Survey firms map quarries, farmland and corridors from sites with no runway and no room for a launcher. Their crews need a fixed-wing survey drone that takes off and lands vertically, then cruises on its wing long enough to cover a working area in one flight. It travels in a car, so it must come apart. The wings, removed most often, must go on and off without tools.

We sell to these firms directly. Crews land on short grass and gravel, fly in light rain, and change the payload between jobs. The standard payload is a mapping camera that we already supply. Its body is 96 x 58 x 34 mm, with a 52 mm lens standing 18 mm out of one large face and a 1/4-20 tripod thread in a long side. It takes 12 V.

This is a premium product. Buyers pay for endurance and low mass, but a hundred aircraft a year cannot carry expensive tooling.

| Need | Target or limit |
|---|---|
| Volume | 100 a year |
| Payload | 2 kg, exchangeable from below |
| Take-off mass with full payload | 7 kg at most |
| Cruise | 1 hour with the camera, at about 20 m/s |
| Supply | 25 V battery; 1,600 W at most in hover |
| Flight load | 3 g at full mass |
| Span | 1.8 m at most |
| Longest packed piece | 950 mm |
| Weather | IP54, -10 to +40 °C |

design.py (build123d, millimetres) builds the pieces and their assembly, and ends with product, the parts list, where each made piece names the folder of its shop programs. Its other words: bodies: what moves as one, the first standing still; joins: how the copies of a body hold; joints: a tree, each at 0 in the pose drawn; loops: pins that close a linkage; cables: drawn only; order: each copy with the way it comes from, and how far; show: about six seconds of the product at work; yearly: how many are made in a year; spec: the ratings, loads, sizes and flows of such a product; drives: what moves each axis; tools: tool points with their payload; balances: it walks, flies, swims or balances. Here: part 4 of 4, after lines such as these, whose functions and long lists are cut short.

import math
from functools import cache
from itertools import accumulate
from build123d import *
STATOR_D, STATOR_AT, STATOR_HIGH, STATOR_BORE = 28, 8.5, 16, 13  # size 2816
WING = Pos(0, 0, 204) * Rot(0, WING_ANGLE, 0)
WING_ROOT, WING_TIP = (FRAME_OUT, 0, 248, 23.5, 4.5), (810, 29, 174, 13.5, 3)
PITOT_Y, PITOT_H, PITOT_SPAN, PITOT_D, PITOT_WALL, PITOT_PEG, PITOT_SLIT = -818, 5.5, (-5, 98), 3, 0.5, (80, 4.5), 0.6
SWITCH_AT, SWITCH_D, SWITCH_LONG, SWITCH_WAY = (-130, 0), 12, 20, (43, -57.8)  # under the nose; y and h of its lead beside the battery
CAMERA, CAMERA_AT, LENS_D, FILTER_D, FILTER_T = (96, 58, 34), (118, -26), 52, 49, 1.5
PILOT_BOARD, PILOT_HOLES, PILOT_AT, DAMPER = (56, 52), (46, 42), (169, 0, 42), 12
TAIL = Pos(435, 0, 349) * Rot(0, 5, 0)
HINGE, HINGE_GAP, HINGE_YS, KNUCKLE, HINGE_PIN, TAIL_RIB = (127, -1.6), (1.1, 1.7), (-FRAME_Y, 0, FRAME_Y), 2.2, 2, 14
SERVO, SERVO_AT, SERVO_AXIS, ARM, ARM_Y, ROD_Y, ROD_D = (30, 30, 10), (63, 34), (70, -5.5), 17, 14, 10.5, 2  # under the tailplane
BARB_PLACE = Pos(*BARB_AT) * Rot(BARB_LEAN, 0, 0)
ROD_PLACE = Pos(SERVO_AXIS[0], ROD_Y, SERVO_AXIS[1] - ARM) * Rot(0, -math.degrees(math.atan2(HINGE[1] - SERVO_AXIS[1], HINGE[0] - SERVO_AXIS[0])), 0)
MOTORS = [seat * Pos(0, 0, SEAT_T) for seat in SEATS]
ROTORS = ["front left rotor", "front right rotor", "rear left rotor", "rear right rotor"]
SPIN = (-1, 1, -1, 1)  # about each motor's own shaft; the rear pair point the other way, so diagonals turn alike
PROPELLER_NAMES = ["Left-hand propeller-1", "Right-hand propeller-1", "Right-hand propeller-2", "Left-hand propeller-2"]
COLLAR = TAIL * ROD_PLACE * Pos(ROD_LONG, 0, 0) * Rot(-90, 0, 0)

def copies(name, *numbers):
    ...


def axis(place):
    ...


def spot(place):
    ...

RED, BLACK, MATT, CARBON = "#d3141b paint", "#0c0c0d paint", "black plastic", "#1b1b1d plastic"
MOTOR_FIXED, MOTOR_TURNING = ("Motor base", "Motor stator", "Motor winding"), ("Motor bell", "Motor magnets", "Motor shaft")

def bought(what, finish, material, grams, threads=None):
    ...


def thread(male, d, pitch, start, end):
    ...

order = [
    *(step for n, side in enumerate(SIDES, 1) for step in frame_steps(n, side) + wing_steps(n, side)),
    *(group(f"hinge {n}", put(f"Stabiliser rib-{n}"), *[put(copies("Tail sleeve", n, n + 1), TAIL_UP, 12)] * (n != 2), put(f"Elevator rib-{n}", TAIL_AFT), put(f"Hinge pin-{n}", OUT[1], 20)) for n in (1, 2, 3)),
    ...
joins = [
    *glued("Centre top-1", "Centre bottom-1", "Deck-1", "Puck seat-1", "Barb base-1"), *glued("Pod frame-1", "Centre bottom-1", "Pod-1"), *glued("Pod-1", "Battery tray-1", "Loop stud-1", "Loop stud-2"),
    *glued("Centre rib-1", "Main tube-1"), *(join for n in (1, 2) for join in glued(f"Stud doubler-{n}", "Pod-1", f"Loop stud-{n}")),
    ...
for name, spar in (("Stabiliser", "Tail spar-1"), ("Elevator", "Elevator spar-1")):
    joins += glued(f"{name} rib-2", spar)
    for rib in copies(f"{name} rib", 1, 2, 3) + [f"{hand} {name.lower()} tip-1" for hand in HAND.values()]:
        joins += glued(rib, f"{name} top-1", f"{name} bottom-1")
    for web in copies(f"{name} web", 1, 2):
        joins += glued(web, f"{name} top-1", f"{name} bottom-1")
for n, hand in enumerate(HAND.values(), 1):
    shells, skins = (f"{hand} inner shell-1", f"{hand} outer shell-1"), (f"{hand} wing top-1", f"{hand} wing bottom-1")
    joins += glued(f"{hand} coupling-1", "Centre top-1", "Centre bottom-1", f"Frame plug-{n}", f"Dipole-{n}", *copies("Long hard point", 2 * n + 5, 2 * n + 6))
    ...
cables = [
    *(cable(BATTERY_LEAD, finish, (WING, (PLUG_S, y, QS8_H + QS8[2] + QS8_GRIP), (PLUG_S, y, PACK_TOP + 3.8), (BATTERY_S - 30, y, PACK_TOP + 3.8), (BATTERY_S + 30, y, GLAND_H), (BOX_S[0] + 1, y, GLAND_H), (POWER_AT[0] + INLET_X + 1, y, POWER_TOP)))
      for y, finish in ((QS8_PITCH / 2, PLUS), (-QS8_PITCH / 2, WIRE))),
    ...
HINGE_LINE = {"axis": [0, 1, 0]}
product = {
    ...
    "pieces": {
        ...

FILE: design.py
        "Safety switch": bought("latching push switch 12, IP67, 24 V 2 A, with green lamp", MATT, "aluminium", 5, [thread(True, SWITCH_D, 0.75, (0, 0, 0), (0, 0, 10))]),
        "Switch nut": bought("panel nut M12 x 0.75", "nickel", "brass", 0.9, [thread(False, SWITCH_D, 0.75, (0, 0, 0), (0, 0, 2))]),
        "Vent": bought("self-adhesive vent 19, a membrane on a polyester carrier, IP67, 3.3 l/min a cm2 at 70 mbar", "white plastic", "PET", 0.1),
        "Large washer": bought("large washer ISO 7093, 3.2 x 9 x 0.8", "stainless steel", "stainless steel", 0.35),
        "Frame plug": bought("sealed blind-mate plug, 6 poles of 45 A and 3 signal poles", MATT, "PA6", 8),
        "Frame socket": bought("sealed blind-mate socket, floating, right-angle, 6 poles of 45 A and 3 signal poles", MATT, "PA6", 8),
        "Tail plug": bought("JR servo plug, 3 poles, 3 A", MATT, "PA6", 0.4),
        "Tail socket": bought("JR servo socket, 3 poles, 3 A", MATT, "PA6", 0.7),
        "Radio": bought("radio modem 868 MHz 500 mW, 5 V, two antenna ports", "aluminium", "FR4", 15),
        "Dipole": bought("half-wave dipole antenna 868 MHz, MMCX socket", MATT, "PA6", 4),
        "Satellite puck": bought("satellite receiver with antenna, 5 V", "#1d1d1f plastic", "ABS", 18),
        "Airspeed sensor": bought("differential pressure sensor module, 5 V, I2C", "grey plastic", "PA6", 3),
        "Hose barb": bought("bulkhead barb for hose of 2 bore", "nickel", "brass", 2),
        "Damper": bought("gel vibration damper 7 x 12, 0.4 N/mm, M3 male and female", "black rubber", "silicone", 1.2, [thread(True, 3, 0.5, (0, 0, 0), (0, 0, -4)), thread(False, 3, 0.5, (0, 0, DAMPER), (0, 0, DAMPER - 5))]),
        "Canopy loop": bought("elastic loop, rubber cord 3, 52 round when free", "black rubber", "rubber EPDM", 0.5),
        "Camera": bought("mapping camera 24 MP with 20 mm lens, 12 V 5 W", "#222224 paint", "aluminium", 300, [thread(False, 6.35, 1.27, (0, -CAMERA[1] / 2, 0), (0, 7 - CAMERA[1] / 2, 0))]),
        "Camera screw": bought("camera screw 1/4-20 x 9", "stainless steel", "stainless steel", 4, [thread(True, 6.35, 1.27, (0, 0, 0), (0, 0, -9))]),
        "Filter": bought("optical filter glass 49 x 1.5", "clear", "glass", 7),
        "Insert": {"bought": "INSERT M3x4"},
        **{f"Screw M3x{long}": {"bought": f"ISO4762 M3x{long}", "finish": "stainless steel"} for long in (6, 8, 12)},
        **{name: {"bought": standard, "finish": "stainless steel"} for name, standard in (
            ("Washer M3", "ISO7089 M3"), ("Fin screw", "ISO7380 M3x10"), ("Fin nut", "ISO10511 M3"), ("Motor screw", "ISO10642 M3x8"), ("Seat screw", "ISO7380 M3x12"), ("Tail screw", "ISO10642 M3x16"),
            ("Tapping screw", "TAPPING 2.2x9.5"), ("Servo screw", "TAPPING 2.2x6.5"), ("Pitot screw", "TAPPING 2.2x9.5"),
            ("Lock washer", "DIN137 M6"), ("Hinge pin", "ISO2338 2x14"), ("Collar screw", "ISO4026 M3x4"), ("Collar nut", "ISO4032 M2"))},
        "Propeller nut": {"bought": "ISO7040 M6", "finish": "blackened steel"}},
    "bodies": {
        "airframe": ["Centre bottom-1"],
        **{rotor: [f"{name}-{k + 1}" for name in MOTOR_TURNING + ("Lock washer", "Propeller nut")] + [PROPELLER_NAMES[k]] for k, rotor in enumerate(ROTORS)},
        "elevator": ["Elevator top-1", "Elevator bottom-1", "Left elevator tip-1", "Right elevator tip-1", "Elevator spar-1", "Horn-1", *copies("Elevator rib", 1, 2, 3), *copies("Elevator web", 1, 2), *copies("Hinge pin", 1, 2, 3), *copies("Tapping screw", 3, 4)],
        "servo arm": ["Servo arm-1"],
        "pushrod": ["Pushrod-1", "Collar-1", "Collar screw-1", "Collar nut-1", "Rod keeper-1"]},
    "joins": joins,
    "joints": [
        *({"name": rotor, "type": "hinge", "on": "airframe", "moves": rotor, "at": spot(motor * Pos(0, 0, STATOR_AT + STATOR_HIGH / 2)), "axis": axis(motor)} for rotor, motor in zip(ROTORS, MOTORS)),
        {"name": "elevator", "type": "hinge", "on": "airframe", "moves": "elevator", "at": spot(TAIL * Pos(HINGE[0], 0, HINGE[1])), **HINGE_LINE, "range": [-25, 25]},
        {"name": "servo", "type": "hinge", "on": "airframe", "moves": "servo arm", "at": spot(TAIL * Pos(SERVO_AXIS[0], ARM_Y, SERVO_AXIS[1])), **HINGE_LINE},
        {"name": "rod end", "type": "hinge", "on": "servo arm", "moves": "pushrod", "at": spot(TAIL * ROD_PLACE), **HINGE_LINE}],
    "loops": [{"between": ["pushrod", "elevator"], "at": spot(COLLAR), **HINGE_LINE}],
    "drives": [
        # 800 rpm/V gives 0.0119 N m an ampere; 10,300 rpm lifts 17 N a rotor with 0.27 N m, 14,200 rpm 32 N with 0.52 N m.
        # The front pair carries 56% in hover: 0.25 N m each as drawn, and 0.32 N m with the full 2 kg, for which a low pack of 19 V still has half as much thrust in hand.
        *({"joint": rotor, "by": [f"Motor stator-{k}", f"Motor magnets-{k}"], "rated": 0.34, "peak": 0.52, "speed": 85000} for k, rotor in enumerate(ROTORS, 1)),
        {"joint": "elevator", "by": ["Servo-1", "Servo arm-1"], "rated": 0.3, "peak": 0.6, "speed": 500}],  # arm and horn are of one length
    "tools": [{"on": "Payload carrier-1", "at": spot(WING * Pos(CAMERA_AT[0], 0, CAMERA_AT[1])), "payload_kg": 2}],
    "cables": cables,
    "order": order,
    "show": [{"move": {"elevator": elevator, **{rotor: turns * 360 * spin for rotor, spin in zip(ROTORS, SPIN)}}, "seconds": seconds, "steady": True}
             for elevator, turns, seconds in ((0, 1, 1), (-25, 4, 1.5), (25, 9, 2), (0, 13, 1.5))],
    # The canopy is open round the centre section; the boards lie in a gasketed box with a vent, the controllers are potted, and pod and centre section drain.
    "spec": {"size": [None, 2 * WING_TIP[0], None], "grams": 5350, "volts": 25, "watts": 1600, "ip": 54, "run_hours": 1,
             "flows": [{"of": "air", "bar": 0.005, "in": spot(WING * Pos(PITOT_SPAN[0] + 1, PITOT_Y, PITOT_H)), "out": spot(WING * BARB_PLACE * Pos(0, 0, -9)), "bore": 1.5}]}}  # the pitot line
